We want to offer a walking fish-like research robot. University labs studying fish that cross land ask us for one: it plants one front fin, swings its head and tail round that fin, drags its belly forward, then changes sides. We'd build about three a year, each for a single customer, and labs break things, so any damaged part has to come off with hand tools. Head, trunk and tail should be in proportion 2:4:5, within a tenth, with each fin a fifth to a quarter of the body's length. Keep it under 450 mm long when straight, loose leads included, and under 600 g.

For the gait, the head must swing at least 75° each way and the tail at least 105°, both as plain sines, one beat every two seconds, a quarter beat apart. I'd like at least 60 mm/s on a dry, smooth indoor floor, without it falling over. No tether, and 0.8 hours of walking on a charge.

The labs track it with an overhead camera that looks for an orange dot, at least 6 mm across, on the head; it has to be visible in every pose. Students will load new gaits over USB without taking anything apart, and they need a switch that stops the drives by hand. They'll also jam the limbs and snatch the robot up by its head, so allow for a stalled drive and for a 3 g lift. Nothing should snap.

---

**Standing on one fin**

I start with the planted fin. At the 600 g limit the robot weighs 5.9 N, and I estimate that a planted fin takes a little over half of it, 3.4 N. With the tip 66 mm from the roll axis, that is 0.22 N·m to hold. The other 2.5 N slides on the floor; at a friction of 0.33 it drags with 0.8 N. If all of that drag sat at the tail's tip, 303 mm from the head joint, the head drive would need 0.25 N·m. So each drive must sustain about a quarter of a newton metre, and must also survive a jam.

The fewest drives that make this gait are three: head yaw, tail yaw and fin roll. A body with two more joints would bend more like the animal, but each joint adds a 55 g servo and about 12 g of bracket. That takes my 500 g estimate to about 634 g, over the limit. Two separately driven fins would add another servo at the head, where the planted fin has to carry it. The gait never wants both fins down, so I use one bar that rolls like a see-saw.

The tail's 105° rules out the common hobby servo that turns 90° each way. I choose the Dynamixel AX-12A for the head and the fins. It gives 1.5 N·m at stall on 12 V, and I count on 0.3 N·m for lasting work. At the tail it would reach 262°/s under load, where a 105° sine needs 330°/s, so the tail has the faster AX-18A, in the same case. Its stored torque limit, 82% of its drive, keeps its stall to 1.5 N·m on a full pack. All three chain on one bus, and each stores its own angle limits. I set the head to 86° each way, the tail to 120° and the fins to 35°, with 25° used in walking.

**Room for the tail to swing**

The links are flat plates, 36 mm wide and 5 mm thick, that slide on the floor. Each yaw servo lies horn down in a C bracket on one link and turns the next link from above. A yoke with a second bearing over the servo would relieve its output bush, but it needs a post and an arm above the sockets and leads. So the model has no yoke, and the bending on the bush is a weak spot.

The trunk's length follows from what stands on it. The tail bracket's rear corners sweep a 48 mm radius, and I keep the battery pocket's walls outside it, from 50.5 mm ahead of the tail axis. The pocket takes 38 mm, a gap 2 mm, and the head servo's bracket 44.5 mm back from its axis: 135 mm in all. The tail is then 168 mm and the head 69.6 mm.

Both plates at the tail joint lie at the same level. The tail plate's round nose is centred 43 mm behind the axis, so at 120° the gap is 43 × sin 60° − 36 = 1.2 mm. They would touch at about 123°. There are no hard stops, only the stored limits.

In the head, the roll servo stands nose down between two 3 mm walls that rise from the head link, with a hood over its upper half. Its horn faces rearward and carries the crossbar. The link continues under the bar's hub as a neck 3.6 mm thick, which leaves 2.4 mm. The bar's legs splay 25°, so at 25° of roll the planted leg stands upright to the head link. Level, its tips clear the floor by 5.5 mm. Each fin measures 80 mm along the strip. A 0.5 mm rubber cap gives each tip its grip: at a friction of 0.8, 2.8 N of load at the estimated mass holds 2.2 N against 0.7 N of drag.

**Jams and rough hands**

At three robots a year, with spares on demand, I print the structure in PLA. Laser-cut plates would be flat enough, but they would need separate collars, pads and keys; a print has them in one piece. I allow 27 MPa along the layers and 15 MPa across them, and turn each piece to suit. The link plates lie on their sliding faces, the crossbar on its side, and the brackets on their backs so that the forks need no supports.

A stalled roll servo pushes 1,500 / 65.3 = 23 N at a fin's tip. Where the 8 × 6 mm strip leaves the hub's blend, that is 23 × 48.6 / 48 = 23 MPa. The same torque twists the neck to 10 MPa of shear, equivalent to 18 MPa. A 3 g lift by the head hangs about 0.39 kg behind the neck: 11.5 N × 150 mm / 78 mm³ = 22 MPa. These are close to my limit, so the head link is printed nearly solid. Even so, the notch at the neck's 1 mm roots raises the lift's stress about 1.35 times, to 30 MPa, over the 27 I allow: the neck must be thicker or its roots rounder.

Each horn sits in a printed collar and takes four M2 screws on washers. At 160 N a screw and a friction of 0.3, they hold 4 × 160 × 8 × 0.3 = 1.5 N·m, just the stall. If they loosen, the drilled holes still carry it, with some play. All screw heads underneath sit at least 0.5 mm inside the sliding faces.

**Power and leads**

An Arduino Uno and a DYNAMIXEL Shield ride in a tray on the tail. A protected 11.1 V, 1,000 mAh pack stands in the trunk's pocket. Left loose, it could slide out when the robot is tipped, so a 10 mm hook-and-loop strap runs over it to a hook pad stuck on each side of the pocket. A 3 g lift pulls the 90 g pack with 2.6 N; the two pads, 400 mm² at the 0.05 N/mm² that I allow, hold 20 N. Walking should draw about 1 A, or 11 W; with 80% of the charge used, 11.1 × 0.8 / 11 = 0.8 h. Power enters through an XT60, a 3 A slow fuse and the Uno's jack. The Uno's 1 A input diode has no margin for this, so a 5 A Schottky replaces it. The servos let go at 55 °C to protect the PLA.

The bus leads hang outside in slack loops, 180 mm each; the one past the tail joint needs 157 mm at full swing. They have no clips, so the lead across the fins must be dressed high, close to the hood, and checked by hand. A snatch can still shift it into the fins, so the hood needs a clip, which isn't in the model yet.

For assembly, I load nuts into the servo flanges, slide on the brackets and hood, and build the trunk and the tail, electronics included. The middle plate then screws to the tail horn from below. The roll servo drops into the head link, the capped crossbar is screwed on from behind, and the marker is glued on before the head joins the trunk. Leads and battery follow, with the strap over the pack. Service reverses this.

**Against the request**

- Proportions: met, 2.06:4:4.98. Fins: met, 0.21 of the body's length.
- Length: met, 373 mm over the links and about 385 mm with the lead at the nose.
- Mass: met by estimate at 500 g against 600 g, but without the yoke; to be weighed with it.
- Swing: met, 86° and 120° each way.
- Sine beats: to be tested. The head at 75° needs 236°/s against an estimated 250°/s under 0.2 N·m on a low pack. The tail at 105° needs 330°/s, and its torque limit slows the AX-18A too: 582 × (0.82 × 10.1 / 12 − 0.15 / 1.8) = 353°/s on a low pack. This is 7% over the need on an estimated load, so it must be timed. At full stroke, 86° and 120°, head and tail are still cut back a little.
- Speed: to be tested. I estimate 73 mm/s with the full strokes, which aren't plain sines; the speed with sines of 75° and 105° has still to be worked out.
- Staying upright: to be tested. I expect the straight robot to tip from 40° of roll, and at 35° it could still fall, so the firmware keeps to 25° while the tail is within 60° of straight.
- No tether: met; the pack rides on the trunk.
- Running time: to be tested; the estimate has no margin, and the faster tail servo may shorten the run.
- Camera dot: the size is met, 7.5 mm, on top of the hood. It isn't sure to be visible in every pose until the clip is added, since the roll servo's lead is long enough to fall across it.
- USB: met only with an up-angled plug, since the tail bracket leaves 29 mm before the socket. The shield's UART switch must be set over for each upload.
- Stop switch: met. It cuts the servos but not the controller, so the XT60 is parted after use.
- Stall and 3 g lift: the stall is to be tested, and the lift is missed. In a lift the neck's roots reach 30 MPa against 27, and the head servo's plain output bush takes about 1.4 N·m of bending alone. The head joint needs the yoke after all, and it must unscrew, since its post stands where the crossbar is fitted from behind; room for the post and the leads, its strength and its mass must be worked out.
- Repair: met. The structure is all screwed, but the tip caps, the marker and the strap's pads are glued, a blown fuse means a new soldered lead, and a new Uno needs its diode changed. So a capped crossbar, a hood with its dot, a battery pocket with its strap, a fused lead and an Uno with its Schottky ship as spares, which hand tools can swap.

**Next**

Both items hold up the release.

1. Work out the yoke and add it, strengthen the neck and clip the lead to the hood, then shake the robot head up and try the 3 g lift.
2. Time the head's and the tail's beats on a low pack, work out the speed with sines of 75° and 105°, and redo the running time with the AX-18A.

design.py (build123d, millimetres) builds the pieces and their assembly, and ends with product, the parts list, where each made piece names the folder of its shop programs. Its other words: bodies: what moves as one, the first standing still; joins: how the copies of a body hold; joints: a tree, each at 0 in the pose drawn; cables: drawn only; order: each copy with the way it comes from, and how far; show: about six seconds of the product at work; yearly: how many are made in a year; spec: the ratings, loads, sizes and flows of such a product; drives: what moves each axis; balances: it walks, flies, swims or balances. Part 1 of 2:

FILE: design.py
"""Walking fish robot: three printed links, two yaw joints and a rolling fin bar, driven by three bus servos."""

import math

from build123d import *


# Skeleton. The tail axis stands on the origin, and the middle link runs along +x.
AXIS_GAP = 135
TAIL_LENGTH = 168
ROLL_HEIGHT = 19
HEAD_YAW, TAIL_YAW = -47, -64
HEAD_SWING, TAIL_SWING = 86, 120  # each way from straight
# The straight robot tips from 40 degrees of roll. The roll servo stores these limits of angle and speed, and the program allows no more
# than the gait's roll while the tail is within 60 degrees of straight
FIN_SWING, FIN_SPEED = 35, 100
GAIT_HZ, GAIT_ROLL, GAIT_STEPS = 0.5, 25, 12
HEAD_LOAD, TAIL_LOAD = 0.2, 0.15  # N m, walking
SERVO_RATED, SERVO_STALL, SERVO_SPEED, SERVO_VOLTS = 0.3, 1.5, 354, 12  # N m, and degrees a second without load, at that voltage
TAIL_STALL, TAIL_SPEED, TAIL_LIMIT = 1.8, 582, 0.82  # the tail's AX-18A; its stored share of drive keeps the stall to 1.5 N m on a full pack
PACK_VOLTS, PACK_LOW, DIODE_DROP = 11.1, 10.5, 0.4  # the program ends the walk at the low voltage

# Bus servo, Dynamixel AX-12A; the tail's AX-18A has the same case. Its origin is on the output axis, in the horn-side flange face; the nose is at +x.
CASE_HEIGHT, CASE_WIDTH, CASE_NOSE, CASE_BACK, CASE_CORNER = 32, 24.6, 11.5, 34, 4
CASE_SEAMS, CHIN = (3, 26), 1.5
FLANGE_WIDTH, FLANGE_BACK, TAB_LENGTH, TAB_HEIGHT = 32, 38.5, 7.2, 5.4
NUT_SEAT, NUT_SLOT, NUT_ROOM = 1.8, 4, 1.8  # an M2 nut pushes in snugly
HOLE_ROW, HOLE_FIRST, HOLE_PITCH = 13.5, 6.5, 8
SIDE_HOLES = [[(-HOLE_FIRST - k * HOLE_PITCH, side * HOLE_ROW) for side in (-1, 1)] for k in range(4)]
END_HOLES = [(-36, -8), (-36, 8)]
NOSE_SCREWS, BRACKET_SCREWS = SIDE_HOLES[:2]
HORN_D, HORN_OUT, HORN_THICK, HORN_CIRCLE = 22, 5, 4, 16
HORN_HOLES = [(x * HORN_CIRCLE / 2, y * HORN_CIRCLE / 2) for x, y in ((1, 0), (0, 1), (-1, 0), (0, -1))]
OUTPUT_D, OUTPUT_DEEP = 8, 6
CASE_SCREWS, GUIDES, LAMP_X = ((8, 7), (-6, 8)), ((-27.5, -6.8), (-27.5, 6.8)), 8.3
IDLER_D, IDLER_HEIGHT, INSERT_D, INSERT_LENGTH = 11, 3, 5, 6
PORT_X, PORT_PITCH, PORT_SUNK = -14.5, 10.2, 4.6

# Bus sockets and plugs: Molex Mini-SPOX 5267 and 5264.
BUS_PITCH, SOCKET_DEPTH, SOCKET_HEIGHT, SOCKET_WALL, SOCKET_FLOOR = 2.5, 4.9, 5.9, 0.7, 1
PLUG_HEIGHT, PLUG_KEY, PIN = 6.6, 0.6, 0.64
GRIP = 0.04
BUS_WIRE, PACK_WIRE, POWER_WIRE = 1.5, 3.2, 3  # 21, 14 and 16 AWG

# Printed holes and fits.
FIT, LEAD_IN, BED_EDGE = 0.2, 0.3, 0.4
RUNNING_GAP = 0.7  # round a horn that turns
M2_HOLE, M2_BORE, M2_SUNK, M2_HALF_SUNK = 2.3, 4.4, 2.6, 1.4
TAPPING_HOLE, TAPPING_PILOT, TAPPING_BORE, TAPPING_SUNK, PILOT_DEEP = 3.3, 2.4, 6, 3, 8.4
TAPPING_D, BOARD_SCREW_D, BOARD_PILOT = 2.9, 2.5, 2

# Horn joints: a collar pilots the horn, and four screws on washers clock and clamp it in drilled holes
# 160 N a screw (0.06 N m) holds the stall by friction, at 10 MPa under the washer. Unclamped, the holes bear 11 MPa and leave 0.4 degrees of play.
WASHER_D, WASHER_HOLE, WASHER_THICK = 5, 2.2, 0.3
FITTED_HOLE, WASHER_BORE, WASHER_SUNK = 2.1, 5.4, 2.8
PILOT_D, COLLAR_D, COLLAR_HEIGHT = HORN_D + FIT, 25.4, 1.6

# Link plates.
WIDTH, PLATE = 36, 5
END_CORNER = 9
MIDDLE_SETBACK = 19  # from the head axis back to the middle plate
TAIL_SETBACK = 25  # from the tail axis back to the tail plate, which clears the middle plate by 1.2 at full swing
FLANGE_Z = PLATE + HORN_OUT

# Servo bracket and head hood.
BRACKET_BACK, BRACKET_WALL, ARM, ARM_TIP, BRACKET_CORNER = 44.5, 5.8, 3, 10.8, 2
BRACKET_PLAY = 0.1  # the arms spring by the print's 0.2, and their screws close the gap
WINDOW_BACK, WINDOW_WIDTH = 32.5, 21.4
SEAT_Z, SEAT_WIDTH = FLANGE_Z - ARM, 34
TONGUE_LENGTH, TONGUE_HEIGHT = 3, 1.2
WALL_SCREWS = [(BRACKET_WALL / 2 - BRACKET_BACK, side * 12) for side in (-1, 1)]
WALL_SUNK = 3.6  # leaves their screws two diameters of thread
MARKER_D, MARKER_THICK, MARKER_Z = 7.5, 1.5, 28

# The foot that the battery pocket and the tray pedestal share, with its lug at -x.
FOOT_LENGTH, FOOT_WIDTH = 38, 31
LUG_LENGTH, LUG_WIDTH, LUG_HEIGHT, LUG_ROOT = 23, 6.4, 10.4, 3
FOOT_SCREWS = [(-37, 0), (14, 0)]
KEY_LENGTH, KEY_WIDTH, KEY_HEIGHT = 14, 4, 1.2
POCKET_X, POCKET_HEIGHT, POCKET_WALL = 69.5, 49.4, 2.4
POCKET_FLOOR = 10  # keeps the screw's tip from the cells
PEDESTAL_X, PEDESTAL_HEIGHT = -104, 19.4
TRAY_SCREWS = [(-12, 0), (12, 0)]  # from the pedestal's middle

# Head link and crossbar.
ROLL_FLANGE_X = 34.5
HORN_PLATE_FRONT, NECK_THICK, NECK_ROOT = 14.5, 3.6, 1
CRADLE_HEIGHT = 29.2
BAR_WIDTH, BAR_THICK, BAR_TOP, BAR_KNEE, BAR_BEND = 8, 6, 13, 56, 8
LEG_SPLAY, LEG_LENGTH = 25, 22  # each fin is 80 along the strip; level, its tip clears the floor and the plates
HUB_D, HUB_BLEND, HUB_COLLAR, HUB_SUNK = 26, 4, 1.2, 4
CAP_THICK, CAP_LAP = 0.5, 1.5

# Controller, Arduino Uno R3. Its origin is under the middle of the USB edge, with x along the board.
UNO_X = -80
UNO_LENGTH, UNO_SIDE, UNO_WIDTH, BOARD = 68.6, 66, 53.3, 1.6
UNO_SCREWS, UNO_PEG, UNO_HOLE = [(14, -24.1), (66, -19.05), (66, 8.9)], (15.25, 24.1), 3.2
HEADER_PITCH, HEADER_HEIGHT, HEADER_ROW, HEADER_DEEP, HEADER_HOLE = 2.54, 8.5, 24.13, 6.5, 1
SOLDER_TAIL = 1.6  # under a board
HEADERS = {10: [(30.23, HEADER_ROW)], 8: [(54.61, HEADER_ROW), (36.83, -HEADER_ROW)], 6: [(57.15, -HEADER_ROW)]}
PROCESSOR_AT, REGULATOR_AT, CRYSTAL_AT, BUTTON_AT, CANS_AT = (46.5, -10.3), (7.5, -9), (19, 0), (6.3, 22.5), [(17.7, -17), (24.7, -17)]
USB_FUSE_AT, BRIDGE_PINS_AT = (4, 0.5), (18.3, 19.5)
DIODE_AT = (21.5, -23)
# The tail servo's bracket leaves 29 mm before the USB socket. The programming lead is a USB-B with an up-angled plug, 26 long with its nose
USB_AT, JACK_AT, JACK_AXIS, JACK_LENGTH = (-6.2, 11.4), (-2, -19.05), 6.5, 13.2
BARREL_D, BARREL_LENGTH = 5.5, 9.5  # DC plug 5.5 x 2.1
ADAPTER_NECK, ADAPTER_LENGTH, ADAPTER_BLOCK, ADAPTER_PITCH, CLAMP_MOUTH = 5, 16.5, 6, 5, 3.2
ADAPTER_ROLL = 30
TRAY_WALL, TRAY_FLOOR, TRAY_HEIGHT, TRAY_PLAY, TRAY_BOSS = 1.6, 2, 9, 0.4, 5.4
BOSS_D, PEG_BOSS_D = 5, 4.6  # the peg's boss passes the nearest solder joint by 0.45

# Interface board, the ROBOTIS DYNAMIXEL Shield, stacked on the controller and drawn in its x and y.
STACK_GAP, SHIELD_FRONT, SHIELD_REAR, SHIELD_WIDTH, SHIELD_CORNER = 2.5, 15, 66.5, 54, 1
SOCKET_STEP = 6
TTL_SOCKETS = [(29.5 + k * SOCKET_STEP, -0.5) for k in range(3)] + [(38 + k * SOCKET_STEP, -16.5) for k in range(2)]
RS485_SOCKETS = [(25.5 + k * SOCKET_STEP, 13) for k in range(4)]
TERMINAL_AT, TERMINAL_PITCH = (19.3, 0), 3.5
CAPACITOR_AT = (24.5, -10.8)
SWITCH_AT, SWITCH_PITCH = (57.5, -11), 4.7
RESET_AT = (61, 14)
UART_SWITCH_AT, JUMPER_AT, BUS_CHIPS_AT = (62, 3), (30.5, -18.5), [(51.5, 13), (52, 2)]

# Battery and power plugs.
PACK_LENGTH, PACK_WIDTH, PACK_HEIGHT, PACK_CORNER = 32, 24.5, 71, 3
PACK_EXIT, PACK_NECK = -14, 5
STRAP_X, STRAP_WIDTH, STRAP_THICK = 5, 10, 1.5  # from the pocket's middle, clear of the pack's leads
HOOK_LOW, HOOK_TOP, HOOK_THICK = 22, 42, 1  # the strap's pads on the pocket's side walls
XT60_WIDTH, XT60_THICK, XT60_PITCH, XT60_PLUG, XT60_SOCKET, XT60_NOSE = 16, 8, 7.2, 16, 8, 7
CUP_D, CUP_BORE, CUP_LENGTH, CUP_SUNK = 3.9, 3.3, 4.5, 1.5
SLEEVE_D, SLEEVE_LENGTH, SHORT_SLEEVE = 4.6, 13, 8
FUSE_D, FUSE_LENGTH, FUSE_LEAD, FUSE_JOINT = 3.2, 7.1, 0.6, 1.5
TAG_WIDTH, TAG_LENGTH, TAG_THICK, TAG_CORNER = 11, 36, 0.2, 2

UP = (Align.CENTER, Align.CENTER, Align.MIN)
DOWN = (Align.CENTER, Align.CENTER, Align.MAX)
AHEAD = (Align.MIN, Align.CENTER, Align.MIN)
FLIP = Rot(180, 0, 0)


def row(count, pitch):
    """Places of evenly spaced pins about their middle."""
    return [(k - (count - 1) / 2) * pitch for k in range(count)]


# ---------------------------------------------------------------- features that the printed pieces share


def sink_from_below(places, bore, sunk, hole):
    # Screw holes whose heads lie above the sliding face, each on a whole flat seat
    with Locations(*places):
        Cylinder(bore / 2, sunk, align=UP, mode=Mode.SUBTRACT)
        Cylinder(hole / 2, 2 * PLATE, align=UP, mode=Mode.SUBTRACT)


def add_horn_seat(z, collar, sunk):
    # Pilot collar with its lead-in, and four holes for the AX-12A horn, on the origin
    with BuildSketch(Plane.XY.offset(z)) as ring:
        Circle(COLLAR_D / 2)
        Circle(PILOT_D / 2, mode=Mode.SUBTRACT)
    add_rib(ring.sketch, collar)
    sink_from_below(HORN_HOLES, WASHER_BORE, sunk, FITTED_HOLE)


def key_outline(x, z, play=0):
    with BuildSketch(Plane.XY.offset(z)) as key:
        with Locations((x, 0)):
            SlotOverall(KEY_LENGTH + 2 * play, KEY_WIDTH + 2 * play)
    return key.sketch


def add_rib(outline, height):
    # A low rib with a lead-in, which locates and clocks the piece above it
    rib = extrude(outline, amount=height)
    chamfer(rib.edges().group_by(Axis.Z)[-1], LEAD_IN)


def add_plate(round_end, square_end):
    """A flat link, half round at the end that faces the tail axis."""
    with BuildSketch() as outline:
        with Locations(((round_end + square_end) / 2, 0)):
            SlotOverall(abs(square_end - round_end), WIDTH)
        with Locations((square_end - math.copysign(WIDTH, square_end), 0)):
            RectangleRounded(2 * WIDTH, WIDTH, END_CORNER)
    plate = extrude(outline.sketch, amount=PLATE)
    chamfer(plate.edges().group_by(Axis.Z)[0], BED_EDGE)


def add_bracket_seat(axis_x):
    """The pad under a servo bracket, with a tongue for the bracket's window."""
    with BuildSketch(Plane.XY.offset(PLATE)) as pad:
        with Locations((axis_x - TAIL_SETBACK - WIDTH / 2, 0)):
            Circle(SEAT_WIDTH / 2)
        with Locations((axis_x - BRACKET_BACK, 0)):
            Rectangle(WIDTH, WIDTH, align=AHEAD[:2], mode=Mode.INTERSECT)
    extrude(pad.sketch, amount=SEAT_Z - PLATE)
    with BuildSketch(Plane.XY.offset(SEAT_Z)) as tongue:
        with Locations((axis_x - WINDOW_BACK + FIT, 0)):
            RectangleRounded(TONGUE_LENGTH, WINDOW_WIDTH - 2 * FIT, 1, align=AHEAD[:2])
    add_rib(tongue.sketch, TONGUE_HEIGHT)
    sink_from_below([(axis_x + x, y) for x, y in WALL_SCREWS], TAPPING_BORE, WALL_SUNK, TAPPING_HOLE)
    sink_from_below([(axis_x + x, y) for x, y in END_HOLES], M2_BORE, M2_SUNK, M2_HOLE)


def add_foot(height):
    """A block with a screw lug, a keyway and two pilot holes."""
    with BuildSketch() as lug:
        Rectangle(FOOT_LENGTH, FOOT_WIDTH)
        with Locations((-(FOOT_LENGTH + LUG_LENGTH) / 2, 0)):
            Rectangle(LUG_LENGTH, LUG_WIDTH)
        fillet([v for v in lug.vertices().group_by(Axis.X)[1] if abs(v.Y) < LUG_WIDTH], LUG_ROOT)
    foot = extrude(lug.sketch, amount=LUG_HEIGHT)
    chamfer(foot.edges().group_by(Axis.Z)[0], BED_EDGE)
    with Locations((0, 0, LUG_HEIGHT)):
        Box(FOOT_LENGTH, FOOT_WIDTH, height - LUG_HEIGHT, align=UP)
    # The lug's top blends into the wall.
    with BuildSketch(Plane.XZ) as blend:
        with Locations((-FOOT_LENGTH / 2 - LUG_ROOT, LUG_HEIGHT)):
            Rectangle(LUG_ROOT, LUG_ROOT, align=Align.MIN)
        with Locations((-FOOT_LENGTH / 2 - LUG_ROOT, LUG_HEIGHT + LUG_ROOT)):
            Circle(LUG_ROOT, mode=Mode.SUBTRACT)
    extrude(blend.sketch, amount=LUG_WIDTH / 2, both=True)
    extrude(key_outline(0, 0, FIT), amount=KEY_HEIGHT + 0.4, mode=Mode.SUBTRACT)
    for place, depth in zip(FOOT_SCREWS, (LUG_HEIGHT, PILOT_DEEP)):
        with Locations(place):
            Cylinder(TAPPING_PILOT / 2, depth, align=UP, mode=Mode.SUBTRACT)


def head_recess(plane, places):
    """Shallow seats for screw heads, open toward the middle."""
    with BuildSketch(plane) as seats:
        for x, y in places:
            with Locations((x, y - math.copysign(M2_BORE / 2, y))):
                SlotCenterToCenter(M2_BORE, M2_BORE, rotation=90)
    return seats.sketch


def add_c_frame():
    """A back wall and two forked arms over the servo's flanges, with the AX-12A hole pattern."""
    inside = CASE_HEIGHT + BRACKET_PLAY
    with BuildSketch(Plane.XZ) as side:
        with Locations((-BRACKET_BACK, -ARM)):
            Rectangle(BRACKET_BACK - ARM_TIP, inside + 2 * ARM, align=Align.MIN)
        fillet(side.vertices().group_by(Axis.X)[0], BRACKET_CORNER)
        with Locations((BRACKET_WALL - BRACKET_BACK, 0)):
            Rectangle(BRACKET_BACK, inside, align=Align.MIN, mode=Mode.SUBTRACT)
    extrude(side.sketch, amount=WIDTH / 2, both=True)
    with BuildSketch(Plane.XY.offset(-ARM)) as openings:
        with Locations((-WINDOW_BACK, 0)):
            RectangleRounded(BRACKET_BACK, WINDOW_WIDTH, 0.5, align=AHEAD[:2])
        with Locations(*END_HOLES, *(hole for pair in SIDE_HOLES[1:] for hole in pair)):
            Circle(M2_HOLE / 2)
    extrude(openings.sketch, amount=inside + 2 * ARM, mode=Mode.SUBTRACT)
    extrude(head_recess(Plane.XY.offset(-ARM), BRACKET_SCREWS), amount=M2_HALF_SUNK, mode=Mode.SUBTRACT)


def fork_mouth(part):
    """The inner edges of the arms' tips, which lead the servo in."""
    return part.edges().filter_by(Axis.Y).group_by(Axis.X)[-1].filter_by_position(Axis.Z, -0.5, CASE_HEIGHT + 0.5)


# ---------------------------------------------------------------- made pieces


def make_middle_plate():
    with BuildPart() as plate:
        add_plate(-WIDTH / 2, AXIS_GAP - MIDDLE_SETBACK)
        add_bracket_seat(AXIS_GAP)
        add_rib(key_outline(POCKET_X, PLATE), KEY_HEIGHT)
        sink_from_below([(POCKET_X + x, y) for x, y in FOOT_SCREWS], TAPPING_BORE, TAPPING_SUNK, TAPPING_HOLE)
        add_horn_seat(PLATE, COLLAR_HEIGHT, WASHER_SUNK)
    return plate.part


def make_tail_plate():
    with BuildPart() as plate:
        add_plate(-TAIL_SETBACK, -TAIL_LENGTH)
        add_bracket_seat(0)
        add_rib(key_outline(PEDESTAL_X, PLATE), KEY_HEIGHT)
        sink_from_below([(PEDESTAL_X - x, y) for x, y in FOOT_SCREWS], TAPPING_BORE, TAPPING_SUNK, TAPPING_HOLE)
    return plate.part


def make_head_link():
    rear, front = ROLL_FLANGE_X - ARM, ROLL_FLANGE_X + CASE_HEIGHT + BRACKET_PLAY + ARM
    with BuildPart() as link:
        with BuildSketch():
            Circle(WIDTH / 2)
            Rectangle(front, WIDTH, align=AHEAD[:2])
        extrude(amount=PLATE)
        chamfer(link.edges().group_by(Axis.Z)[0], BED_EDGE)
        # The neck dips under the crossbar's hub. It bears 22 MPa when the robot is snatched up by its head at 3 g, and 18 at the fins' stall.
        with BuildSketch(Plane.XZ):
            with Locations((HORN_PLATE_FRONT, NECK_THICK)):
                RectangleRounded(rear - HORN_PLATE_FRONT, PLATE, NECK_ROOT, align=Align.MIN)
        extrude(amount=WIDTH, both=True, mode=Mode.SUBTRACT)
        # Two walls cradle the roll servo: its horn turns in the rear one, and the front one seats its idler boss.
        for x, boss, gap in ((rear, HORN_D, RUNNING_GAP), (front - ARM, IDLER_D, FIT)):
            with BuildSketch(Plane.YZ.offset(x)) as wall:
                with Locations((0, PLATE)):
                    Rectangle(WIDTH, CRADLE_HEIGHT - PLATE, align=UP[1:])
                with Locations((0, ROLL_HEIGHT + CRADLE_HEIGHT / 2)):
                    Rectangle(boss + 2 * FIT, CRADLE_HEIGHT, mode=Mode.SUBTRACT)
                with Locations((0, ROLL_HEIGHT)):
                    Circle(boss / 2 + gap, mode=Mode.SUBTRACT)
                chamfer(wall.vertices().group_by(Axis.Y)[-1].sort_by(Axis.X)[1:3], 2 * LEAD_IN)
                with Locations(*[(y, ROLL_HEIGHT - u) for u, y in NOSE_SCREWS]):
                    Circle(M2_HOLE / 2, mode=Mode.SUBTRACT)
            extrude(amount=ARM)
        chamfer(link.edges().filter_by(Axis.Y).group_by(Axis.Z)[-1].filter_by_position(Axis.X, rear + 1, front - 1), LEAD_IN)
        seats = Plane((rear, 0, ROLL_HEIGHT), x_dir=(0, 0, -1), z_dir=(1, 0, 0))
        extrude(head_recess(seats, NOSE_SCREWS), amount=M2_HALF_SUNK, mode=Mode.SUBTRACT)
        add_horn_seat(PLATE, COLLAR_HEIGHT, WASHER_SUNK)
    return link.part


def make_servo_bracket():
    with BuildPart() as bracket:
        add_c_frame()
        chamfer(fork_mouth(bracket), LEAD_IN)
        with Locations(*[(x, y, -ARM) for x, y in WALL_SCREWS]):
            Cylinder(TAPPING_PILOT / 2, PILOT_DEEP, align=UP, mode=Mode.SUBTRACT)
    return bracket.part


def make_head_hood():
    with BuildPart() as hood:
        add_c_frame()
        chamfer(fork_mouth(hood), LEAD_IN)
    return hood.part


def make_battery_pocket():
    with BuildPart() as pocket:
        add_foot(POCKET_HEIGHT)
        with Locations((0, 0, POCKET_FLOOR)):
            Box(FOOT_LENGTH - 2 * POCKET_WALL, FOOT_WIDTH - 2 * POCKET_WALL, POCKET_HEIGHT, align=UP, mode=Mode.SUBTRACT)
        chamfer(pocket.faces().sort_by(Axis.Z)[-1].inner_wires()[0].edges(), LEAD_IN)
    return pocket.part


def make_tray_pedestal():
    with BuildPart() as pedestal:
        add_foot(PEDESTAL_HEIGHT)
        add_rib(key_outline(0, PEDESTAL_HEIGHT), KEY_HEIGHT)
        with Locations(*[(x, y, PEDESTAL_HEIGHT) for x, y in TRAY_SCREWS]):
            Cylinder(TAPPING_PILOT / 2, PILOT_DEEP, align=DOWN, mode=Mode.SUBTRACT)
    return pedestal.part


def make_board_tray():
    middle, rim = UNO_X - PEDESTAL_X, TRAY_PLAY + TRAY_WALL
    with BuildPart() as tray:
        with Locations((-rim, 0)):
            Box(UNO_LENGTH + 2 * rim, UNO_WIDTH + 2 * rim, TRAY_HEIGHT, align=AHEAD)
        chamfer(tray.edges().group_by(Axis.Z)[0], BED_EDGE)
        with Locations((-TRAY_PLAY, 0, TRAY_FLOOR)):
            Box(UNO_LENGTH + 2 * TRAY_PLAY, UNO_WIDTH + 2 * TRAY_PLAY, TRAY_HEIGHT, align=AHEAD, mode=Mode.SUBTRACT)
        chamfer(tray.faces().sort_by(Axis.Z)[-1].inner_wires()[0].edges(), LEAD_IN)
        # The front wall stops under the USB socket and the power jack.
        with Locations((0, 0, TRAY_BOSS + BOARD - 0.2)):
            Box(2 * rim, UNO_WIDTH + 2 * TRAY_PLAY, TRAY_HEIGHT, align=UP, mode=Mode.SUBTRACT)
        # Bosses on the Uno's hole pattern
        with Locations(*UNO_SCREWS):
            Cylinder(BOSS_D / 2, TRAY_BOSS, align=UP)
            Cylinder(BOARD_PILOT / 2, TRAY_BOSS, align=UP, mode=Mode.SUBTRACT)
        with Locations(UNO_PEG):
            Cylinder(PEG_BOSS_D / 2, TRAY_BOSS, align=UP)
        with BuildSketch(Plane.XY.offset(TRAY_BOSS)) as peg:
            with Locations(UNO_PEG):
                Circle(UNO_HOLE / 2 - FIT)
        add_rib(peg.sketch, BOARD + 0.6)
        extrude(key_outline(middle, 0, FIT), amount=TRAY_FLOOR, mode=Mode.SUBTRACT)
        with Locations(*[(middle + x, y) for x, y in TRAY_SCREWS]):
            Cylinder(TAPPING_HOLE / 2, TRAY_FLOOR, align=UP, mode=Mode.SUBTRACT)
    return tray.part


BAR_LINE = BAR_TOP - BAR_THICK / 2
FIN_TIP = (BAR_KNEE + LEG_LENGTH * math.sin(math.radians(LEG_SPLAY)), BAR_LINE - LEG_LENGTH * math.cos(math.radians(LEG_SPLAY)))


def make_crossbar():
    """Both fins in one strip. The roll axis is z, and the horn bears on the top face."""
    with BuildPart() as bar:
        with BuildSketch() as outline:
            with BuildLine():
                FilletPolyline((-FIN_TIP[0], FIN_TIP[1]), (-BAR_KNEE, BAR_LINE), (BAR_KNEE, BAR_LINE), FIN_TIP, radius=BAR_BEND)
                offset(amount=BAR_THICK / 2, kind=Kind.ARC)
            make_face()
            Circle(HUB_D / 2)
            fillet([v for v in outline.vertices() if 1 < abs(v.X) < HUB_D and abs(v.Y - BAR_TOP + BAR_THICK) < 0.01], HUB_BLEND)
        extrude(amount=BAR_WIDTH)
        add_horn_seat(BAR_WIDTH, HUB_COLLAR, HUB_SUNK)
    return bar.part


def make_tip_cap():
    """A strip of rubber wrapped round the end of a fin."""
    outer = BAR_THICK / 2 + CAP_THICK
    with BuildPart() as cap:
        with BuildSketch(Plane.XZ):
            with Locations((-2 * outer, outer)):
                SlotCenterToCenter(4 * outer, 2 * outer)
                SlotCenterToCenter(4 * outer, BAR_THICK, mode=Mode.SUBTRACT)
            with Locations((-CAP_LAP, 0)):
                Rectangle(4 * outer, 2 * outer, align=Align.MIN, mode=Mode.INTERSECT)
        extrude(amount=BAR_WIDTH / 2, both=True)
    return cap.part


def make_marker():
    with BuildPart() as marker:
        Cylinder(MARKER_D / 2, MARKER_THICK, align=UP)
    return marker.part


# ---------------------------------------------------------------- bought servo


def make_servo_case():
    with BuildPart() as case:
        with BuildSketch() as outline:
            with Locations((-CASE_BACK, 0)):
                Rectangle(CASE_BACK + CASE_NOSE, CASE_WIDTH, align=AHEAD[:2])
            fillet(outline.vertices().group_by(Axis.X)[-1], CASE_CORNER)
            fillet(outline.vertices().group_by(Axis.X)[0], 1.5)
        extrude(amount=CASE_HEIGHT)
        fillet(case.edges().group_by(Axis.Z)[0] + case.edges().group_by(Axis.Z)[-1], 0.8)
        # Seams between the three mouldings.
        for z in CASE_SEAMS:
            with BuildSketch(Plane.XY.offset(z)):
                add(outline.sketch)
                offset(amount=-0.25, mode=Mode.SUBTRACT)
            extrude(amount=0.3, mode=Mode.SUBTRACT)
        # The nose is bevelled on the horn's side.
        with BuildSketch(Plane.XZ):
            Polygon((CASE_NOSE - CHIN, 0), (CASE_NOSE, 0), (CASE_NOSE, CASE_SEAMS[0]), align=None)
        extrude(amount=CASE_WIDTH, both=True, mode=Mode.SUBTRACT)
        # Ten nut pockets on each face.
        sides = [Pos(x, y) * Rot(0, 0, math.copysign(90, y)) for pair in SIDE_HOLES for x, y in pair]
        ends = [Pos(x, y) * Rot(0, 0, 180) for x, y in END_HOLES]
        places = [face * spot for face in (Pos(), Pos(0, 0, CASE_HEIGHT) * FLIP) for spot in sides + ends]
        with BuildPart(mode=Mode.PRIVATE) as tab:
            with BuildSketch(Plane.YZ) as profile:
                Rectangle(TAB_LENGTH, TAB_HEIGHT, align=UP[1:])
                fillet(profile.vertices().group_by(Axis.Y)[-1], 2)
            extrude(amount=FLANGE_WIDTH / 2 - HOLE_ROW)
            chamfer(tab.faces().sort_by(Axis.X)[-1].edges().filter_by(lambda e: e.center().Z > 0.1), 0.5)
            extrude(profile.sketch, amount=-3)
        with BuildPart(mode=Mode.PRIVATE) as room:
            with BuildSketch(Plane.XY.offset(NUT_SEAT)):
                RegularPolygon(NUT_SLOT / 2, 6, major_radius=False)
                Rectangle(3, NUT_SLOT, align=AHEAD[:2])
            extrude(amount=NUT_ROOM)
            with Locations((0, 0, NUT_SEAT)):
                Box(3, 2.2, TAB_HEIGHT, align=AHEAD)
            Cylinder(1.1, TAB_HEIGHT + NUT_SEAT, align=UP)
        with Locations(*places):
            add(tab.part)
        for z in (0, CASE_HEIGHT - NUT_SEAT):
            with Locations((-FLANGE_BACK, 0, z)):
                Box(FLANGE_BACK - CASE_BACK + 1, CASE_WIDTH, NUT_SEAT, align=AHEAD)
        with Locations(*places):
            add(room.part, mode=Mode.SUBTRACT)
        # Horn side: gear cover and output bush
        with Locations((-WINDOW_BACK + 1, 0)):
            Box(19, 20, 1.5, align=(Align.MIN, Align.CENTER, Align.MAX))
        Cylinder(OUTPUT_D / 2, OUTPUT_DEEP, align=UP, mode=Mode.SUBTRACT)
        # Idler side: boss, cable guides, socket well, case screws and lamp window.
        with Locations((0, 0, CASE_HEIGHT)):
            Cylinder(IDLER_D / 2, IDLER_HEIGHT, align=UP)
        chamfer(case.edges().group_by(Axis.Z)[-1], 0.4)
        with Locations((0, 0, CASE_HEIGHT + IDLER_HEIGHT)):
            Cylinder(INSERT_D / 2, INSERT_LENGTH, align=DOWN, mode=Mode.SUBTRACT)
        with BuildSketch(Plane.XY.offset(CASE_HEIGHT)):
            with Locations(*GUIDES):
                RectangleRounded(8, 6.4, 0.6)
        extrude(amount=ARM)
        with Locations((PORT_X, 0, CASE_HEIGHT)):
            Box(SOCKET_DEPTH, PORT_PITCH + socket_length(3), PORT_SUNK, align=DOWN, mode=Mode.SUBTRACT)
        with Locations(*[(x, side * y, CASE_HEIGHT) for x, y in CASE_SCREWS for side in (-1, 1)]):
            Cylinder(1.2, 2.5, align=DOWN, mode=Mode.SUBTRACT)
        with Locations((LAMP_X, 0, CASE_HEIGHT)):
            Box(3, 2, 0.3, align=DOWN, mode=Mode.SUBTRACT)
    return case.part


def make_servo_horn():
    with BuildPart() as horn:
        with Locations((0, 0, -HORN_OUT)):
            Cylinder(HORN_D / 2, HORN_THICK, align=UP)
            chamfer(horn.edges().filter_by(GeomType.CIRCLE), LEAD_IN)
            Cylinder(6, HORN_OUT - 0.05, align=UP)
            Cylinder(OUTPUT_D / 2 - 0.03, HORN_OUT + OUTPUT_DEEP - 0.05, align=UP)
            # The centre screw lies in a well
            Cylinder(3.5, 2.6, align=UP, mode=Mode.SUBTRACT)
        with Locations((0, 0, 0.4 - HORN_OUT)):
            Cylinder(2.8, 2.4, align=UP)
        with Locations(*[(x, y, -HORN_OUT) for x, y in HORN_HOLES]):
            Cylinder(1, HORN_THICK, align=UP, mode=Mode.SUBTRACT)
    return horn.part


def make_servo_insert():
    with BuildPart() as insert:
        Cylinder(INSERT_D / 2, INSERT_LENGTH, align=DOWN)
        Cylinder(1.5, INSERT_LENGTH, align=DOWN, mode=Mode.SUBTRACT)
    return insert.part


def make_tail_servo_case():
    # Outside, the AX-18A is the same as the AX-12A
    return make_servo_case()


def make_tail_servo_horn():
    return make_servo_horn()


def make_tail_servo_insert():
    return make_servo_insert()


def make_tail_servo_socket():
    return make_servo_socket()


# ---------------------------------------------------------------- bought connectors


def socket_length(poles):
    return poles * BUS_PITCH + 2.4


def plug_outline(poles, z, grip=0):
    """A bus plug's section: poles along y, and a key that lets it in one way only."""
    with BuildSketch(Plane.XY.offset(z)) as outline:
        Rectangle(SOCKET_DEPTH - 2 * SOCKET_WALL + grip, socket_length(poles) - 2 * SOCKET_WALL + grip)
        with Locations((SOCKET_WALL - SOCKET_DEPTH / 2, 0)):
            Rectangle(2 * PLUG_KEY, BUS_PITCH, mode=Mode.SUBTRACT)
    return outline.sketch


def bus_socket(poles, tails):
    with BuildPart() as socket:
        Box(SOCKET_DEPTH, socket_length(poles), SOCKET_HEIGHT, align=UP)
        extrude(plug_outline(poles, SOCKET_FLOOR), amount=SOCKET_HEIGHT, mode=Mode.SUBTRACT)
        # Two slits free the friction lock.
        with Locations(*[(-SOCKET_DEPTH / 2, y, SOCKET_HEIGHT) for y in row(2, BUS_PITCH + 0.8)]):
            Box(2 * SOCKET_WALL, 0.4, SOCKET_HEIGHT / 2, align=DOWN, mode=Mode.SUBTRACT)
        with Locations(*[(0, y, -tails) for y in row(poles, BUS_PITCH)]):
            Cylinder(0.4, tails + 4, align=UP)
    return socket.part


def make_servo_socket():
    return bus_socket(3, 0)


def make_ttl_socket():
    return bus_socket(3, BOARD + SOLDER_TAIL)


def make_rs485_socket():
    return bus_socket(4, BOARD + SOLDER_TAIL)


def make_bus_plug():
    with BuildPart() as plug:
        extrude(plug_outline(3, SOCKET_FLOOR, GRIP), amount=PLUG_HEIGHT)
        with Locations(*[(0, y) for y in row(3, BUS_PITCH)]):
            Cylinder(BUS_WIRE / 2 + 0.1, 2 * PLUG_HEIGHT, align=UP, mode=Mode.SUBTRACT)
    return plug.part


def header(poles, tails):
    """A 2.54 socket strip; the stacking kind has long tails."""
    with BuildPart() as strip:
        Box(poles * HEADER_PITCH, 2.5, HEADER_HEIGHT, align=UP)
        with Locations(*[(x, 0, HEADER_HEIGHT) for x in row(poles, HEADER_PITCH)]):
            Box(PIN, PIN, HEADER_DEEP, align=DOWN, mode=Mode.SUBTRACT)
            Box(1.4, 1.4, 0.6, align=DOWN, mode=Mode.SUBTRACT)
        with Locations(*[(x, 0) for x in row(poles, HEADER_PITCH)]):
            Box(PIN + GRIP, PIN, tails, align=DOWN)
    return strip.part


def make_header_10():
    return header(10, BOARD + SOLDER_TAIL)


def make_header_8():
    return header(8, BOARD + SOLDER_TAIL)


def make_header_6():
    return header(6, BOARD + SOLDER_TAIL)


def make_stacking_header_10():
    return header(10, BOARD + STACK_GAP + HEADER_DEEP)


def make_stacking_header_8():
    return header(8, BOARD + STACK_GAP + HEADER_DEEP)


def make_stacking_header_6():
    return header(6, BOARD + STACK_GAP + HEADER_DEEP)


def make_screw_terminal():
    with BuildPart() as terminal:
        with BuildSketch(Plane.XZ):
            Polygon((-3.8, 0), (3.8, 0), (3.8, 5), (2.4, 8.8), (-2.4, 8.8), (-3.8, 5.5), align=None)
        extrude(amount=TERMINAL_PITCH + 0.3, both=True)
        for y in row(2, TERMINAL_PITCH):
            with Locations((-3.8, y, 1.2)):
                Box(5.5, 2.6, 3.2, align=AHEAD, mode=Mode.SUBTRACT)
            with Locations((0, y, 8.8)):
                Cylinder(1.35, 1.5, align=DOWN, mode=Mode.SUBTRACT)
                Box(2, 0.5, 2.1, align=DOWN, mode=Mode.SUBTRACT)
            with Locations((0, y)):
                Cylinder(0.5, BOARD + SOLDER_TAIL, align=DOWN)
    return terminal.part


def capacitor(d, height):
    """A surface-mount electrolytic can on its base."""
    with BuildPart() as can:
        Cylinder(d / 2, height, align=UP)
        fillet(can.edges().group_by(Axis.Z)[-1], 0.5)
        with BuildSketch() as base:
            Rectangle(d + 0.3, d + 0.3)
            chamfer(base.vertices().group_by(Axis.X)[0], 1)
        extrude(amount=1.2)
    return can.part


def make_bulk_capacitor():
    return capacitor(8, 10.2)


def make_controller_capacitor():
    return capacitor(6.3, 5.8)


def make_stop_switch():
    """A right-angle slide switch; the origin is its middle pin."""
    with BuildPart() as switch:
        with Locations((2.8, 0)):
            Box(6.4, 12.7, 6.6, align=AHEAD)
        chamfer(switch.edges().filter_by(Axis.X), 0.4)
        with Locations((9.2, -1.2, 1.8)):
            Box(5, 3.8, 3.8, align=AHEAD)
        with BuildSketch(Plane.XZ) as leg:
            Polygon((-0.4, -3.2), (0.4, -3.2), (0.4, 2.9), (3, 2.9), (3, 3.7), (-0.4, 3.7), align=None)
            fillet(leg.vertices().group_by(Axis.X)[0].sort_by(Axis.Y)[-1], 1)
        with Locations(*[(0, y) for y in row(3, SWITCH_PITCH)]):
            add(extrude(leg.sketch, amount=0.65, both=True, mode=Mode.PRIVATE))
    return switch.part


def make_reset_button():
    with BuildPart() as button:
        Box(6, 6, 3.2, align=UP)
        Cylinder(1.75, 4.6, align=UP)
        chamfer(button.edges().group_by(Axis.Z)[-1], 0.4)
    return button.part


def make_controller_button():
    return make_reset_button()


# ---------------------------------------------------------------- bought boards

HEADER_PINS = [(x + step, y) for count, places in HEADERS.items() for x, y in places for step in row(count, HEADER_PITCH)]
# Lead holes of the interface board: the drill, and the places.
LEAD_HOLES = [
    (HEADER_HOLE, HEADER_PINS),
    (0.85, [(x, y + step) for poles, places in ((3, TTL_SOCKETS), (4, RS485_SOCKETS)) for x, y in places for step in row(poles, BUS_PITCH)]),
    (1.2, [(TERMINAL_AT[0], TERMINAL_AT[1] + step) for step in row(2, TERMINAL_PITCH)]),
    (1.8, [(SWITCH_AT[0], SWITCH_AT[1] + step) for step in row(3, SWITCH_PITCH)]),
]


def make_interface_board():
    with BuildPart() as board:
        with BuildSketch():
            with Locations((SHIELD_FRONT, 0)):
                RectangleRounded(SHIELD_REAR - SHIELD_FRONT, SHIELD_WIDTH, SHIELD_CORNER, align=AHEAD[:2])
            for drill, places in LEAD_HOLES:
                with Locations(*places):
                    Circle(drill / 2, mode=Mode.SUBTRACT)
        extrude(amount=BOARD)
    return board.part


def make_uart_switch():
    # It gives D0 and D1 to the servo bus for a run, or leaves them to the USB for an upload
    with BuildPart() as switch:
        Box(3.6, 9, 2, align=UP)
        with Locations((0, 1)):
            Box(1.5, 1.5, 3.5, align=UP)
    return switch.part


def make_vin_jumper():
    # The cap on two pins that joins the controller's VIN to the servo rail
    with BuildPart() as jumper:
        Box(2 * HEADER_PITCH, 2.5, HEADER_HEIGHT, align=UP)
        chamfer(jumper.edges().group_by(Axis.Z)[-1], LEAD_IN)
    return jumper.part


def make_bus_chip():
    # Half-duplex buffer or RS-485 transceiver
    with BuildPart() as chip:
        Box(3.9, 4.9, 1.6, align=UP)
        with GridLocations(1, 1.27, 1, 4):
            Box(6, 0.4, 0.6, align=UP)
    return chip.part


def make_controller_board():
    half = UNO_WIDTH / 2
    with BuildPart() as board:
        with BuildSketch():
            Polygon((0, -half), (UNO_SIDE, -half), (UNO_SIDE, -24.1), (UNO_LENGTH, -21.6), (UNO_LENGTH, 11.2), (UNO_SIDE, 13.7),
                    (UNO_SIDE, 25.1), (64.5, half), (0, half), align=None)
            with Locations(*UNO_SCREWS, UNO_PEG):
                Circle(UNO_HOLE / 2, mode=Mode.SUBTRACT)
            with Locations(*HEADER_PINS):
                Circle(HEADER_HOLE / 2, mode=Mode.SUBTRACT)
        extrude(amount=BOARD)
    return board.part


def make_usb_socket():
    """USB type B, its mouth at x = 0."""
    with BuildPart() as usb:
        Box(16.2, 12, 10.8, align=AHEAD)
        with BuildSketch(Plane.YZ) as mouth:
            with Locations((0, 5.4)):
                Rectangle(8.5, 7.8)
                chamfer(mouth.vertices().group_by(Axis.Y)[-1], 1.4)
                Rectangle(5.6, 3.2, mode=Mode.SUBTRACT)
        extrude(amount=8.5, mode=Mode.SUBTRACT)
        with Locations((0, 0, 0.5)):
            Box(0.6, 11, 9.8, align=AHEAD, mode=Mode.SUBTRACT)
    return usb.part


def make_power_jack():
    with BuildPart() as jack:
        Box(3.5, 9, 11, align=AHEAD)
        Box(JACK_LENGTH, 8.6, JACK_AXIS, align=AHEAD)
        with BuildSketch(Plane.YZ):
            with Locations((0, JACK_AXIS)):
                Circle(4.2)
        extrude(amount=JACK_LENGTH)
        with BuildSketch(Plane.YZ):
            with Locations((0, JACK_AXIS)):
                Circle(BARREL_D / 2)
                Circle(1, mode=Mode.SUBTRACT)
        extrude(amount=BARREL_LENGTH, mode=Mode.SUBTRACT)
    return jack.part


def make_processor():
    # ATmega328P in its socket
    with BuildPart() as chip:
        Box(35.5, 10, 4, align=UP)
        Box(34.6, 7, 7.5, align=UP)
    return chip.part


def make_regulator():
    with BuildPart() as regulator:
        Box(3.5, 6.5, 1.7, align=UP)
        Box(7, 3, 0.4, align=UP)
    return regulator.part


def make_crystal():
    with BuildPart() as crystal:
        with BuildSketch():
            SlotOverall(11, 4.5)
        extrude(amount=3.6)
        fillet(crystal.edges().group_by(Axis.Z)[-1], 0.6)
    return crystal.part


def make_usb_fuse():
    with BuildPart() as fuse:
        Box(3.2, 4.5, 0.9, align=UP)
    return fuse.part


def make_bridge_pins():
    """The 2 x 3 programming pins beside the USB socket."""
    with BuildPart() as pins:
        Box(3 * HEADER_PITCH, 2 * HEADER_PITCH, 2.5, align=UP)
        with GridLocations(HEADER_PITCH, HEADER_PITCH, 3, 2):
            Box(PIN, PIN, HEADER_HEIGHT, align=UP)
    return pins.part


def make_input_diode():
    # DO-214AC. It takes the place of the controller's own 1 A diode, on the same two pads
    with BuildPart() as diode:
        Box(4.3, 2.6, 2.2, align=UP)
        Box(5.2, 1.5, 1.1, align=UP)
    return diode.part


# ---------------------------------------------------------------- bought supply


def make_barrel_plug():
    """The screw-terminal adapter's body; it points along +x from the jack's face."""
    with BuildPart() as plug:
        with BuildSketch(Plane.YZ):
            Circle((BARREL_D + GRIP) / 2)
            Circle(1.05, mode=Mode.SUBTRACT)
        extrude(amount=BARREL_LENGTH)
        with BuildSketch(Plane.YZ):
            Circle(4.2)
        extrude(amount=-ADAPTER_NECK)
        for k in range(3):
            with BuildSketch(Plane.YZ.offset(-0.8 - 1.4 * k)):
                Circle(4.8)
            extrude(amount=-0.8)
        for x, size, corner in ((ADAPTER_NECK, (9.6, 9.6), 3), (ADAPTER_LENGTH, (13, 10.6), 1.2)):
            with BuildSketch(Plane.YZ.offset(-x)):
                RectangleRounded(*size, corner)
        loft()
    return plug.part


def make_barrel_terminal():
    """Two clamps, each for one wire of up to 1.5 mm2."""
    with BuildPart() as block:
        Box(ADAPTER_BLOCK, 2 * ADAPTER_PITCH + 0.6, 10, align=(Align.MAX, Align.CENTER, Align.CENTER))
        chamfer(block.edges().filter_by(Axis.Y).group_by(Axis.X)[0].sort_by(Axis.Z)[-1], 1)
        for y in row(2, ADAPTER_PITCH):
            with Locations((-ADAPTER_BLOCK, y)):
                Box(4.5, CLAMP_MOUTH, CLAMP_MOUTH, align=(Align.MIN, Align.CENTER, Align.CENTER), mode=Mode.SUBTRACT)
            with Locations((-2.4, y, 5)):
                Cylinder(1.7, 1.2, align=DOWN, mode=Mode.SUBTRACT)
                Box(0.7, 3, 2, align=DOWN, mode=Mode.SUBTRACT)
    return block.part


def make_battery():
    with BuildPart() as pack:
        Box(PACK_LENGTH, PACK_WIDTH, PACK_HEIGHT, align=UP)
        fillet(pack.edges(), PACK_CORNER)
        # The sleeve leaves the top dished, and gathers round the leads at one end.
        with BuildSketch(Plane.XY.offset(PACK_HEIGHT)):
            with Locations((2, 0)):
                Ellipse(10.5, 8)
        with BuildSketch(Plane.XY.offset(PACK_HEIGHT - 1.5)):
            with Locations((2, 0)):
                Ellipse(8, 5.5)
        loft(mode=Mode.SUBTRACT)
        for x, z, size in ((-10.5, -3, (17, 9)), (PACK_EXIT, PACK_NECK, (12, 8))):
            with BuildSketch(Plane.XY.offset(PACK_HEIGHT + z)):
                with Locations((x, 0)):
                    SlotOverall(*size, rotation=90)
        loft()
    return pack.part


def make_pack_strap():
    """Over the pack and down both sides of the pocket. Each end is drawn with its hook pad, which is stuck to the pocket's wall."""
    hold, side = FOOT_WIDTH / 2, FOOT_WIDTH / 2 + HOOK_THICK
    crown, top = PACK_WIDTH / 2, POCKET_FLOOR + PACK_HEIGHT
    outside, over = side + STRAP_THICK, crown + STRAP_THICK
    with BuildPart() as strap:
        with BuildSketch(Plane.YZ) as loop:
            Polygon((-outside, HOOK_LOW), (outside, HOOK_LOW), (outside, HOOK_TOP), (over, top + STRAP_THICK), (-over, top + STRAP_THICK),
                    (-outside, HOOK_TOP), align=None)
            Polygon((-hold, 0), (hold, 0), (hold, HOOK_TOP), (side, HOOK_TOP), (crown, top), (-crown, top), (-side, HOOK_TOP), (-hold, HOOK_TOP),
                    align=None, mode=Mode.SUBTRACT)
            fillet(loop.vertices().group_by(Axis.Y)[-1] + loop.vertices().group_by(Axis.Y)[-2], 2)
        extrude(amount=STRAP_WIDTH / 2, both=True)
    return strap.part


def xt60_outline(x, wall=0):
    """The XT60's section, keyed by two bevels on the minus side."""
    with BuildSketch(Plane.YZ.offset(x)) as outline:
        Rectangle(XT60_WIDTH - 2 * wall, XT60_THICK - 2 * wall)
        chamfer(outline.vertices().group_by(Axis.X)[0], 2.4 - wall / 2)
        fillet(outline.vertices().group_by(Axis.X)[-1], 0.6)
    return outline.sketch


def xt60_poles(x, d):
    with BuildSketch(Plane.YZ.offset(x)) as poles:
        with Locations(*[(y, 0) for y in row(2, XT60_PITCH)]):
            Circle(d / 2)
    return poles.sketch


def add_solder_cups(x, toward):
    # Two cups for the leads, each in a well that takes its sleeve
    floor = x - toward * CUP_SUNK
    extrude(xt60_poles(x, SLEEVE_D + 0.4), amount=-toward * CUP_SUNK, mode=Mode.SUBTRACT)
    extrude(xt60_poles(floor, CUP_D), amount=toward * CUP_LENGTH)
    extrude(xt60_poles(floor, CUP_BORE), amount=toward * CUP_LENGTH, mode=Mode.SUBTRACT)


def make_xt60_plug():
    with BuildPart() as plug:
        extrude(xt60_outline(0), amount=-XT60_PLUG)
        extrude(xt60_outline(0, 0.8), amount=-XT60_NOSE, mode=Mode.SUBTRACT)
        add_solder_cups(-XT60_PLUG, -1)
    return plug.part


def make_xt60_socket():
    with BuildPart() as socket:
        extrude(xt60_outline(0), amount=XT60_SOCKET)
        extrude(xt60_outline(0, 0.8 - GRIP / 2), amount=-XT60_NOSE)
        add_solder_cups(XT60_SOCKET, 1)
    return socket.part


def shrink_sleeve(length):
    with BuildPart() as sleeve:
        Cylinder(SLEEVE_D / 2, length, align=UP)
        chamfer(sleeve.edges().group_by(Axis.Z)[-1], 0.4)
        Cylinder(CUP_BORE / 2, length, align=UP, mode=Mode.SUBTRACT)
        Cylinder((CUP_D - GRIP) / 2, CUP_LENGTH, align=UP, mode=Mode.SUBTRACT)
    return sleeve.part


def make_shrink_sleeve():
    return shrink_sleeve(SLEEVE_LENGTH)


def make_short_sleeve():
    return shrink_sleeve(SHORT_SLEEVE)


def make_fuse():
    # An axial fuse that stands in the XT60 plug's plus cup, under the sleeve. One lead is soldered into the cup, the other to the red wire
    with BuildPart() as fuse:
        Cylinder((CUP_BORE - GRIP) / 2, FUSE_JOINT, align=UP)
        with Locations((0, 0, FUSE_JOINT)):
            Cylinder(FUSE_D / 2, FUSE_LENGTH, align=UP)
            chamfer(fuse.edges().group_by(Axis.Z)[-1], 0.6)
            Cylinder(FUSE_LEAD / 2, FUSE_LENGTH + FUSE_JOINT, align=UP)
    return fuse.part


def make_balance_plug():
    """JST-XH, four poles along y; the wires enter at z = 0."""
    with BuildPart() as plug:
        Box(4, 10.6, 7.5, align=UP)
        Box(4.8, 12.3, 1, align=UP)
        with Locations(*[(2, y) for y in row(2, 3 * BUS_PITCH)]):
            Box(1.2, 0.8, 5, align=UP)
        with Locations(*[(0, y) for y in row(4, BUS_PITCH)]):
            Cylinder(BUS_WIRE / 2 + 0.1, 5, align=UP, mode=Mode.SUBTRACT)
            Box(0.9, 0.9, 7.5, align=UP, mode=Mode.SUBTRACT)
    return plug.part


def make_lead_tag():
    """A flag label round both battery leads, which run along x."""
    with BuildPart() as tag:
        with BuildSketch(Plane.YZ):
            SlotOverall(2 * PACK_WIRE + 1.6 + 2 * TAG_THICK, PACK_WIRE + 0.6 + 2 * TAG_THICK)
            with Locations((PACK_WIRE / 2, 0)):
                Rectangle(2 * TAG_THICK, TAG_LENGTH, align=UP[1:])
            SlotOverall(2 * PACK_WIRE + 1.6, PACK_WIRE + 0.6, mode=Mode.SUBTRACT)
        extrude(amount=TAG_WIDTH / 2, both=True)
        fillet(tag.edges().filter_by(Axis.Y).group_by(Axis.Z)[-1], TAG_CORNER)
    return tag.part


# ---------------------------------------------------------------- standard fasteners


def cap_screw(length):
    """ISO 4762 M2."""
    with BuildPart() as screw:
        Cylinder(1.9, 2, align=UP)
        Cylinder(1, length, align=DOWN)
        chamfer(screw.edges().group_by(Axis.Z)[0] + screw.edges().group_by(Axis.Z)[-1], 0.2)
        with BuildSketch(Plane.XY.offset(2)):
            RegularPolygon(0.75, 6, major_radius=False)
        extrude(amount=-1.1, mode=Mode.SUBTRACT)
    return screw.part


def tapping_screw(d, length):
    """Pan head with a cross recess."""
    point, rim, crown = 0.8 * d, 0.95 * d, 0.83 * d
    with BuildPart() as screw:
        with BuildSketch(Plane.XZ):
            Polygon((0, -length), (d / 10, -length), (d / 2, point - length), (d / 2, 0), (rim, 0), (rim, d / 2), (0.63 * d, crown), (0, crown),
                    align=None)
        revolve(axis=Axis.Z)
        with Locations((0, 0, crown)):
            Box(d, d / 4, 0.45 * d, align=DOWN, mode=Mode.SUBTRACT)
            Box(d / 4, d, 0.45 * d, align=DOWN, mode=Mode.SUBTRACT)
    return screw.part


def make_horn_screw():
    return cap_screw(6)


def make_flange_screw():
    return cap_screw(8)


def make_seat_screw():
    return cap_screw(12)


def make_tapping_screw():
    return tapping_screw(TAPPING_D, 9.5)


def make_board_screw():
    return tapping_screw(BOARD_SCREW_D, 6.5)


def make_washer():
    """ISO 7089 M2."""
    with BuildPart() as washer:
        Cylinder(WASHER_D / 2, WASHER_THICK, align=UP)
        Cylinder(WASHER_HOLE / 2, WASHER_THICK, align=UP, mode=Mode.SUBTRACT)
    return washer.part


def make_nut():
    """ISO 4032 M2."""
    with BuildPart() as nut:
        with BuildSketch():
            RegularPolygon(2, 6, major_radius=False)
            Circle(1, mode=Mode.SUBTRACT)
        extrude(amount=1.6)
    return nut.part


# ---------------------------------------------------------------- where things stand

MIDDLE = Pos()
TAIL = Rot(0, 0, TAIL_YAW)
HEAD = Pos(AXIS_GAP, 0) * Rot(0, 0, HEAD_YAW)
SERVOS = [HEAD * Pos(ROLL_FLANGE_X, 0, ROLL_HEIGHT) * Rot(0, 90, 0), Pos(AXIS_GAP, 0, FLANGE_Z), TAIL * Pos(0, 0, FLANGE_Z)]
ROLL_SERVO, HEAD_SERVO, TAIL_SERVO = SERVOS
HORNS = [ROLL_SERVO, HEAD * Pos(0, 0, FLANGE_Z), Pos(0, 0, FLANGE_Z)]
BAR = ROLL_SERVO * Pos(0, 0, -HORN_OUT - BAR_WIDTH) * Rot(0, 0, 90)
CAPS = [BAR * Pos(side * FIN_TIP[0], FIN_TIP[1], BAR_WIDTH / 2) * Rot(0, 0, side * LEG_SPLAY - 90) * Rot(90, 0, 0) * Pos(0, 0, -BAR_THICK / 2 - CAP_THICK)
        for side in (-1, 1)]
POCKET = Pos(POCKET_X, 0, PLATE)
PACK = POCKET * Pos(0, 0, POCKET_FLOOR)
PEDESTAL = TAIL * Pos(PEDESTAL_X, 0, PLATE) * Rot(0, 0, 180)
TRAY = TAIL * Pos(UNO_X, 0, PLATE + PEDESTAL_HEIGHT) * Rot(0, 0, 180)
UNO = TRAY * Pos(0, 0, TRAY_BOSS)
ON_UNO = UNO * Pos(0, 0, BOARD)
SHIELD = ON_UNO * Pos(0, 0, HEADER_HEIGHT + STACK_GAP)

ON_SHIELD = SHIELD * Pos(0, 0, BOARD)
ADAPTER = ON_UNO * Pos(*JACK_AT, JACK_AXIS) * Rot(ADAPTER_ROLL, 0, 0)
PORTS = [servo * Pos(PORT_X, y, CASE_HEIGHT - PORT_SUNK) for servo in SERVOS for y in row(2, PORT_PITCH)]
BUS_OUT = ON_SHIELD * Pos(*TTL_SOCKETS[-1])
PLUGS = [BUS_OUT, PORTS[4], PORTS[5], PORTS[2], PORTS[3], PORTS[0]]  # in the order of the chain
# The XT60, the tag and the balance plug hang on the battery's leads, 160 long for a span of 127 at most, and sway with them.
XT60 = Pos(13, 13, 105.5) * Rot(0, 0, -22) * Rot(0, -22, 0) * Rot(-10, 0, 0)
CUPS = [XT60 * Pos(x, y) * Rot(0, turn, 0) for x, turn in ((XT60_SOCKET - CUP_SUNK, 90), (CUP_SUNK - XT60_PLUG, -90)) for y in row(2, XT60_PITCH)]
PACK_MINUS, PACK_PLUS, LEAD_MINUS, LEAD_PLUS = CUPS
TAG = Pos(46, 2, 109) * Rot(0, 0, -14) * Rot(0, 38, 0)
BALANCE = Pos(79, 1, 114) * Rot(0, 0, 48) * Rot(0, 97, 0) * Rot(0, 0, 42)

# The holes that take screws. The four at the roll servo's nose hold it in the head link.
FLANGE_HOLES = [(servo, hole) for servo in SERVOS for hole in BRACKET_SCREWS] + [(ROLL_SERVO, hole) for hole in NOSE_SCREWS]
SEAT_HOLES = [(servo, hole) for servo in SERVOS[1:] for hole in END_HOLES]
FOOT_HOLES = [foot * Pos(*hole, TAPPING_SUNK - PLATE) for foot in (POCKET, PEDESTAL) for hole in FOOT_SCREWS]
LINK_SEATS = [link * Pos(*hole, WASHER_SUNK) * FLIP for link in (HEAD, MIDDLE) for hole in HORN_HOLES]
HUB_SEATS = [BAR * Pos(*hole, HUB_SUNK) * FLIP for hole in HORN_HOLES]
WALL_HOLES = [servo * Pos(*hole, WALL_SUNK - FLANGE_Z) for servo in SERVOS[1:] for hole in WALL_SCREWS]

if __name__ == "__main__":
    case, horn, insert, port, bracket = make_servo_case(), make_servo_horn(), make_servo_insert(), make_servo_socket(), make_servo_bracket()
    cap, plug, sleeve, ttl, rs485 = make_tip_cap(), make_bus_plug(), make_shrink_sleeve(), make_ttl_socket(), make_rs485_socket()
    strip, stacker, can = make_header_8(), make_stacking_header_8(), make_controller_capacitor()
    horn_screw, flange_screw, seat_screw, nut = make_horn_screw(), make_flange_screw(), make_seat_screw(), make_nut()
    tapping, board_screw, washer, chip = make_tapping_screw(), make_board_screw(), make_washer(), make_bus_chip()
    tail_port = make_tail_servo_socket()
    assembly = Compound(children=[
        MIDDLE * make_middle_plate(),  # Middle plate-1
        TAIL * make_tail_plate(),  # Tail plate-1
        HEAD * make_head_link(),  # Head link-1
        *[servo * bracket for servo in SERVOS[1:]],  # Servo bracket
        ROLL_SERVO * make_head_hood(),  # Head hood-1
        BAR * make_crossbar(),  # Crossbar-1
        *[place * cap for place in CAPS],  # Tip cap
        ROLL_SERVO * Pos(-BRACKET_BACK, 0, MARKER_Z) * Rot(0, -90, 0) * make_marker(),  # Marker-1
        POCKET * make_battery_pocket(),  # Battery pocket-1
        PEDESTAL * make_tray_pedestal(),  # Tray pedestal-1
        TRAY * make_board_tray(),  # Board tray-1
        SHIELD * make_interface_board(),  # Interface board-1
        *[servo * case for servo in SERVOS[:2]],  # Servo case
        *[place * horn for place in HORNS[:2]],  # Servo horn
        *[servo * Pos(0, 0, CASE_HEIGHT + IDLER_HEIGHT) * insert for servo in SERVOS[:2]],  # Servo insert
        *[place * port for place in PORTS[:4]],  # Servo socket
        TAIL_SERVO * make_tail_servo_case(),  # Tail servo case-1
        HORNS[2] * make_tail_servo_horn(),  # Tail servo horn-1
        TAIL_SERVO * Pos(0, 0, CASE_HEIGHT + IDLER_HEIGHT) * make_tail_servo_insert(),  # Tail servo insert-1
        *[place * tail_port for place in PORTS[4:]],  # Tail servo socket
        *[place * plug for place in PLUGS],  # Bus plug
        UNO * make_controller_board(),  # Controller board-1
        ON_UNO * Pos(*USB_AT) * make_usb_socket(),  # USB socket-1
        ON_UNO * Pos(*JACK_AT) * make_power_jack(),  # Power jack-1
        ON_UNO * Pos(*PROCESSOR_AT) * make_processor(),  # Processor-1
        ON_UNO * Pos(*REGULATOR_AT) * make_regulator(),  # Regulator-1
        ON_UNO * Pos(*CRYSTAL_AT) * make_crystal(),  # Crystal-1
        ON_UNO * Pos(*USB_FUSE_AT) * make_usb_fuse(),  # USB fuse-1
        ON_UNO * Pos(*BRIDGE_PINS_AT) * make_bridge_pins(),  # Bridge pins-1
        ON_UNO * Pos(*DIODE_AT) * make_input_diode(),  # Input diode-1
        ON_UNO * Pos(*BUTTON_AT) * make_controller_button(),  # Controller button-1
        *[ON_UNO * Pos(*at) * can for at in CANS_AT],  # Controller capacitor
        ON_UNO * Pos(*HEADERS[10][0]) * make_header_10(),  # Header 10-1
        *[ON_UNO * Pos(*at) * strip for at in HEADERS[8]],  # Header 8
        ON_UNO * Pos(*HEADERS[6][0]) * make_header_6(),  # Header 6-1
        ON_SHIELD * Pos(*HEADERS[10][0]) * make_stacking_header_10(),  # Stacking header 10-1
        *[ON_SHIELD * Pos(*at) * stacker for at in HEADERS[8]],  # Stacking header 8
        ON_SHIELD * Pos(*HEADERS[6][0]) * make_stacking_header_6(),  # Stacking header 6-1
        *[ON_SHIELD * Pos(*at) * ttl for at in TTL_SOCKETS],  # TTL socket
        *[ON_SHIELD * Pos(*at) * rs485 for at in RS485_SOCKETS],  # RS485 socket
        ON_SHIELD * Pos(*TERMINAL_AT) * make_screw_terminal(),  # Screw terminal-1
        ON_SHIELD * Pos(*CAPACITOR_AT) * make_bulk_capacitor(),  # Bulk capacitor-1
        ON_SHIELD * Pos(*SWITCH_AT) * make_stop_switch(),  # Stop switch-1
        ON_SHIELD * Pos(*RESET_AT) * make_reset_button(),  # Reset button-1
        ON_SHIELD * Pos(*UART_SWITCH_AT) * make_uart_switch(),  # UART switch-1
        ON_SHIELD * Pos(*JUMPER_AT) * make_vin_jumper(),  # VIN jumper-1
        *[ON_SHIELD * Pos(*at) * chip for at in BUS_CHIPS_AT],  # Bus chip
        ADAPTER * make_barrel_plug(),  # Barrel plug-1
        ADAPTER * Pos(-ADAPTER_LENGTH, 0) * make_barrel_terminal(),  # Barrel terminal-1
        PACK * make_battery(),  # Battery-1
        POCKET * Pos(STRAP_X, 0) * make_pack_strap(),  # Pack strap-1
        XT60 * make_xt60_socket(),  # XT60 socket-1
        XT60 * make_xt60_plug(),  # XT60 plug-1
        LEAD_PLUS * make_fuse(),  # Fuse-1
        *[place * sleeve for place in (PACK_MINUS, PACK_PLUS, LEAD_PLUS)],  # Shrink sleeve
        LEAD_MINUS * make_short_sleeve(),  # Short sleeve-1
        TAG * make_lead_tag(),  # Lead tag-1
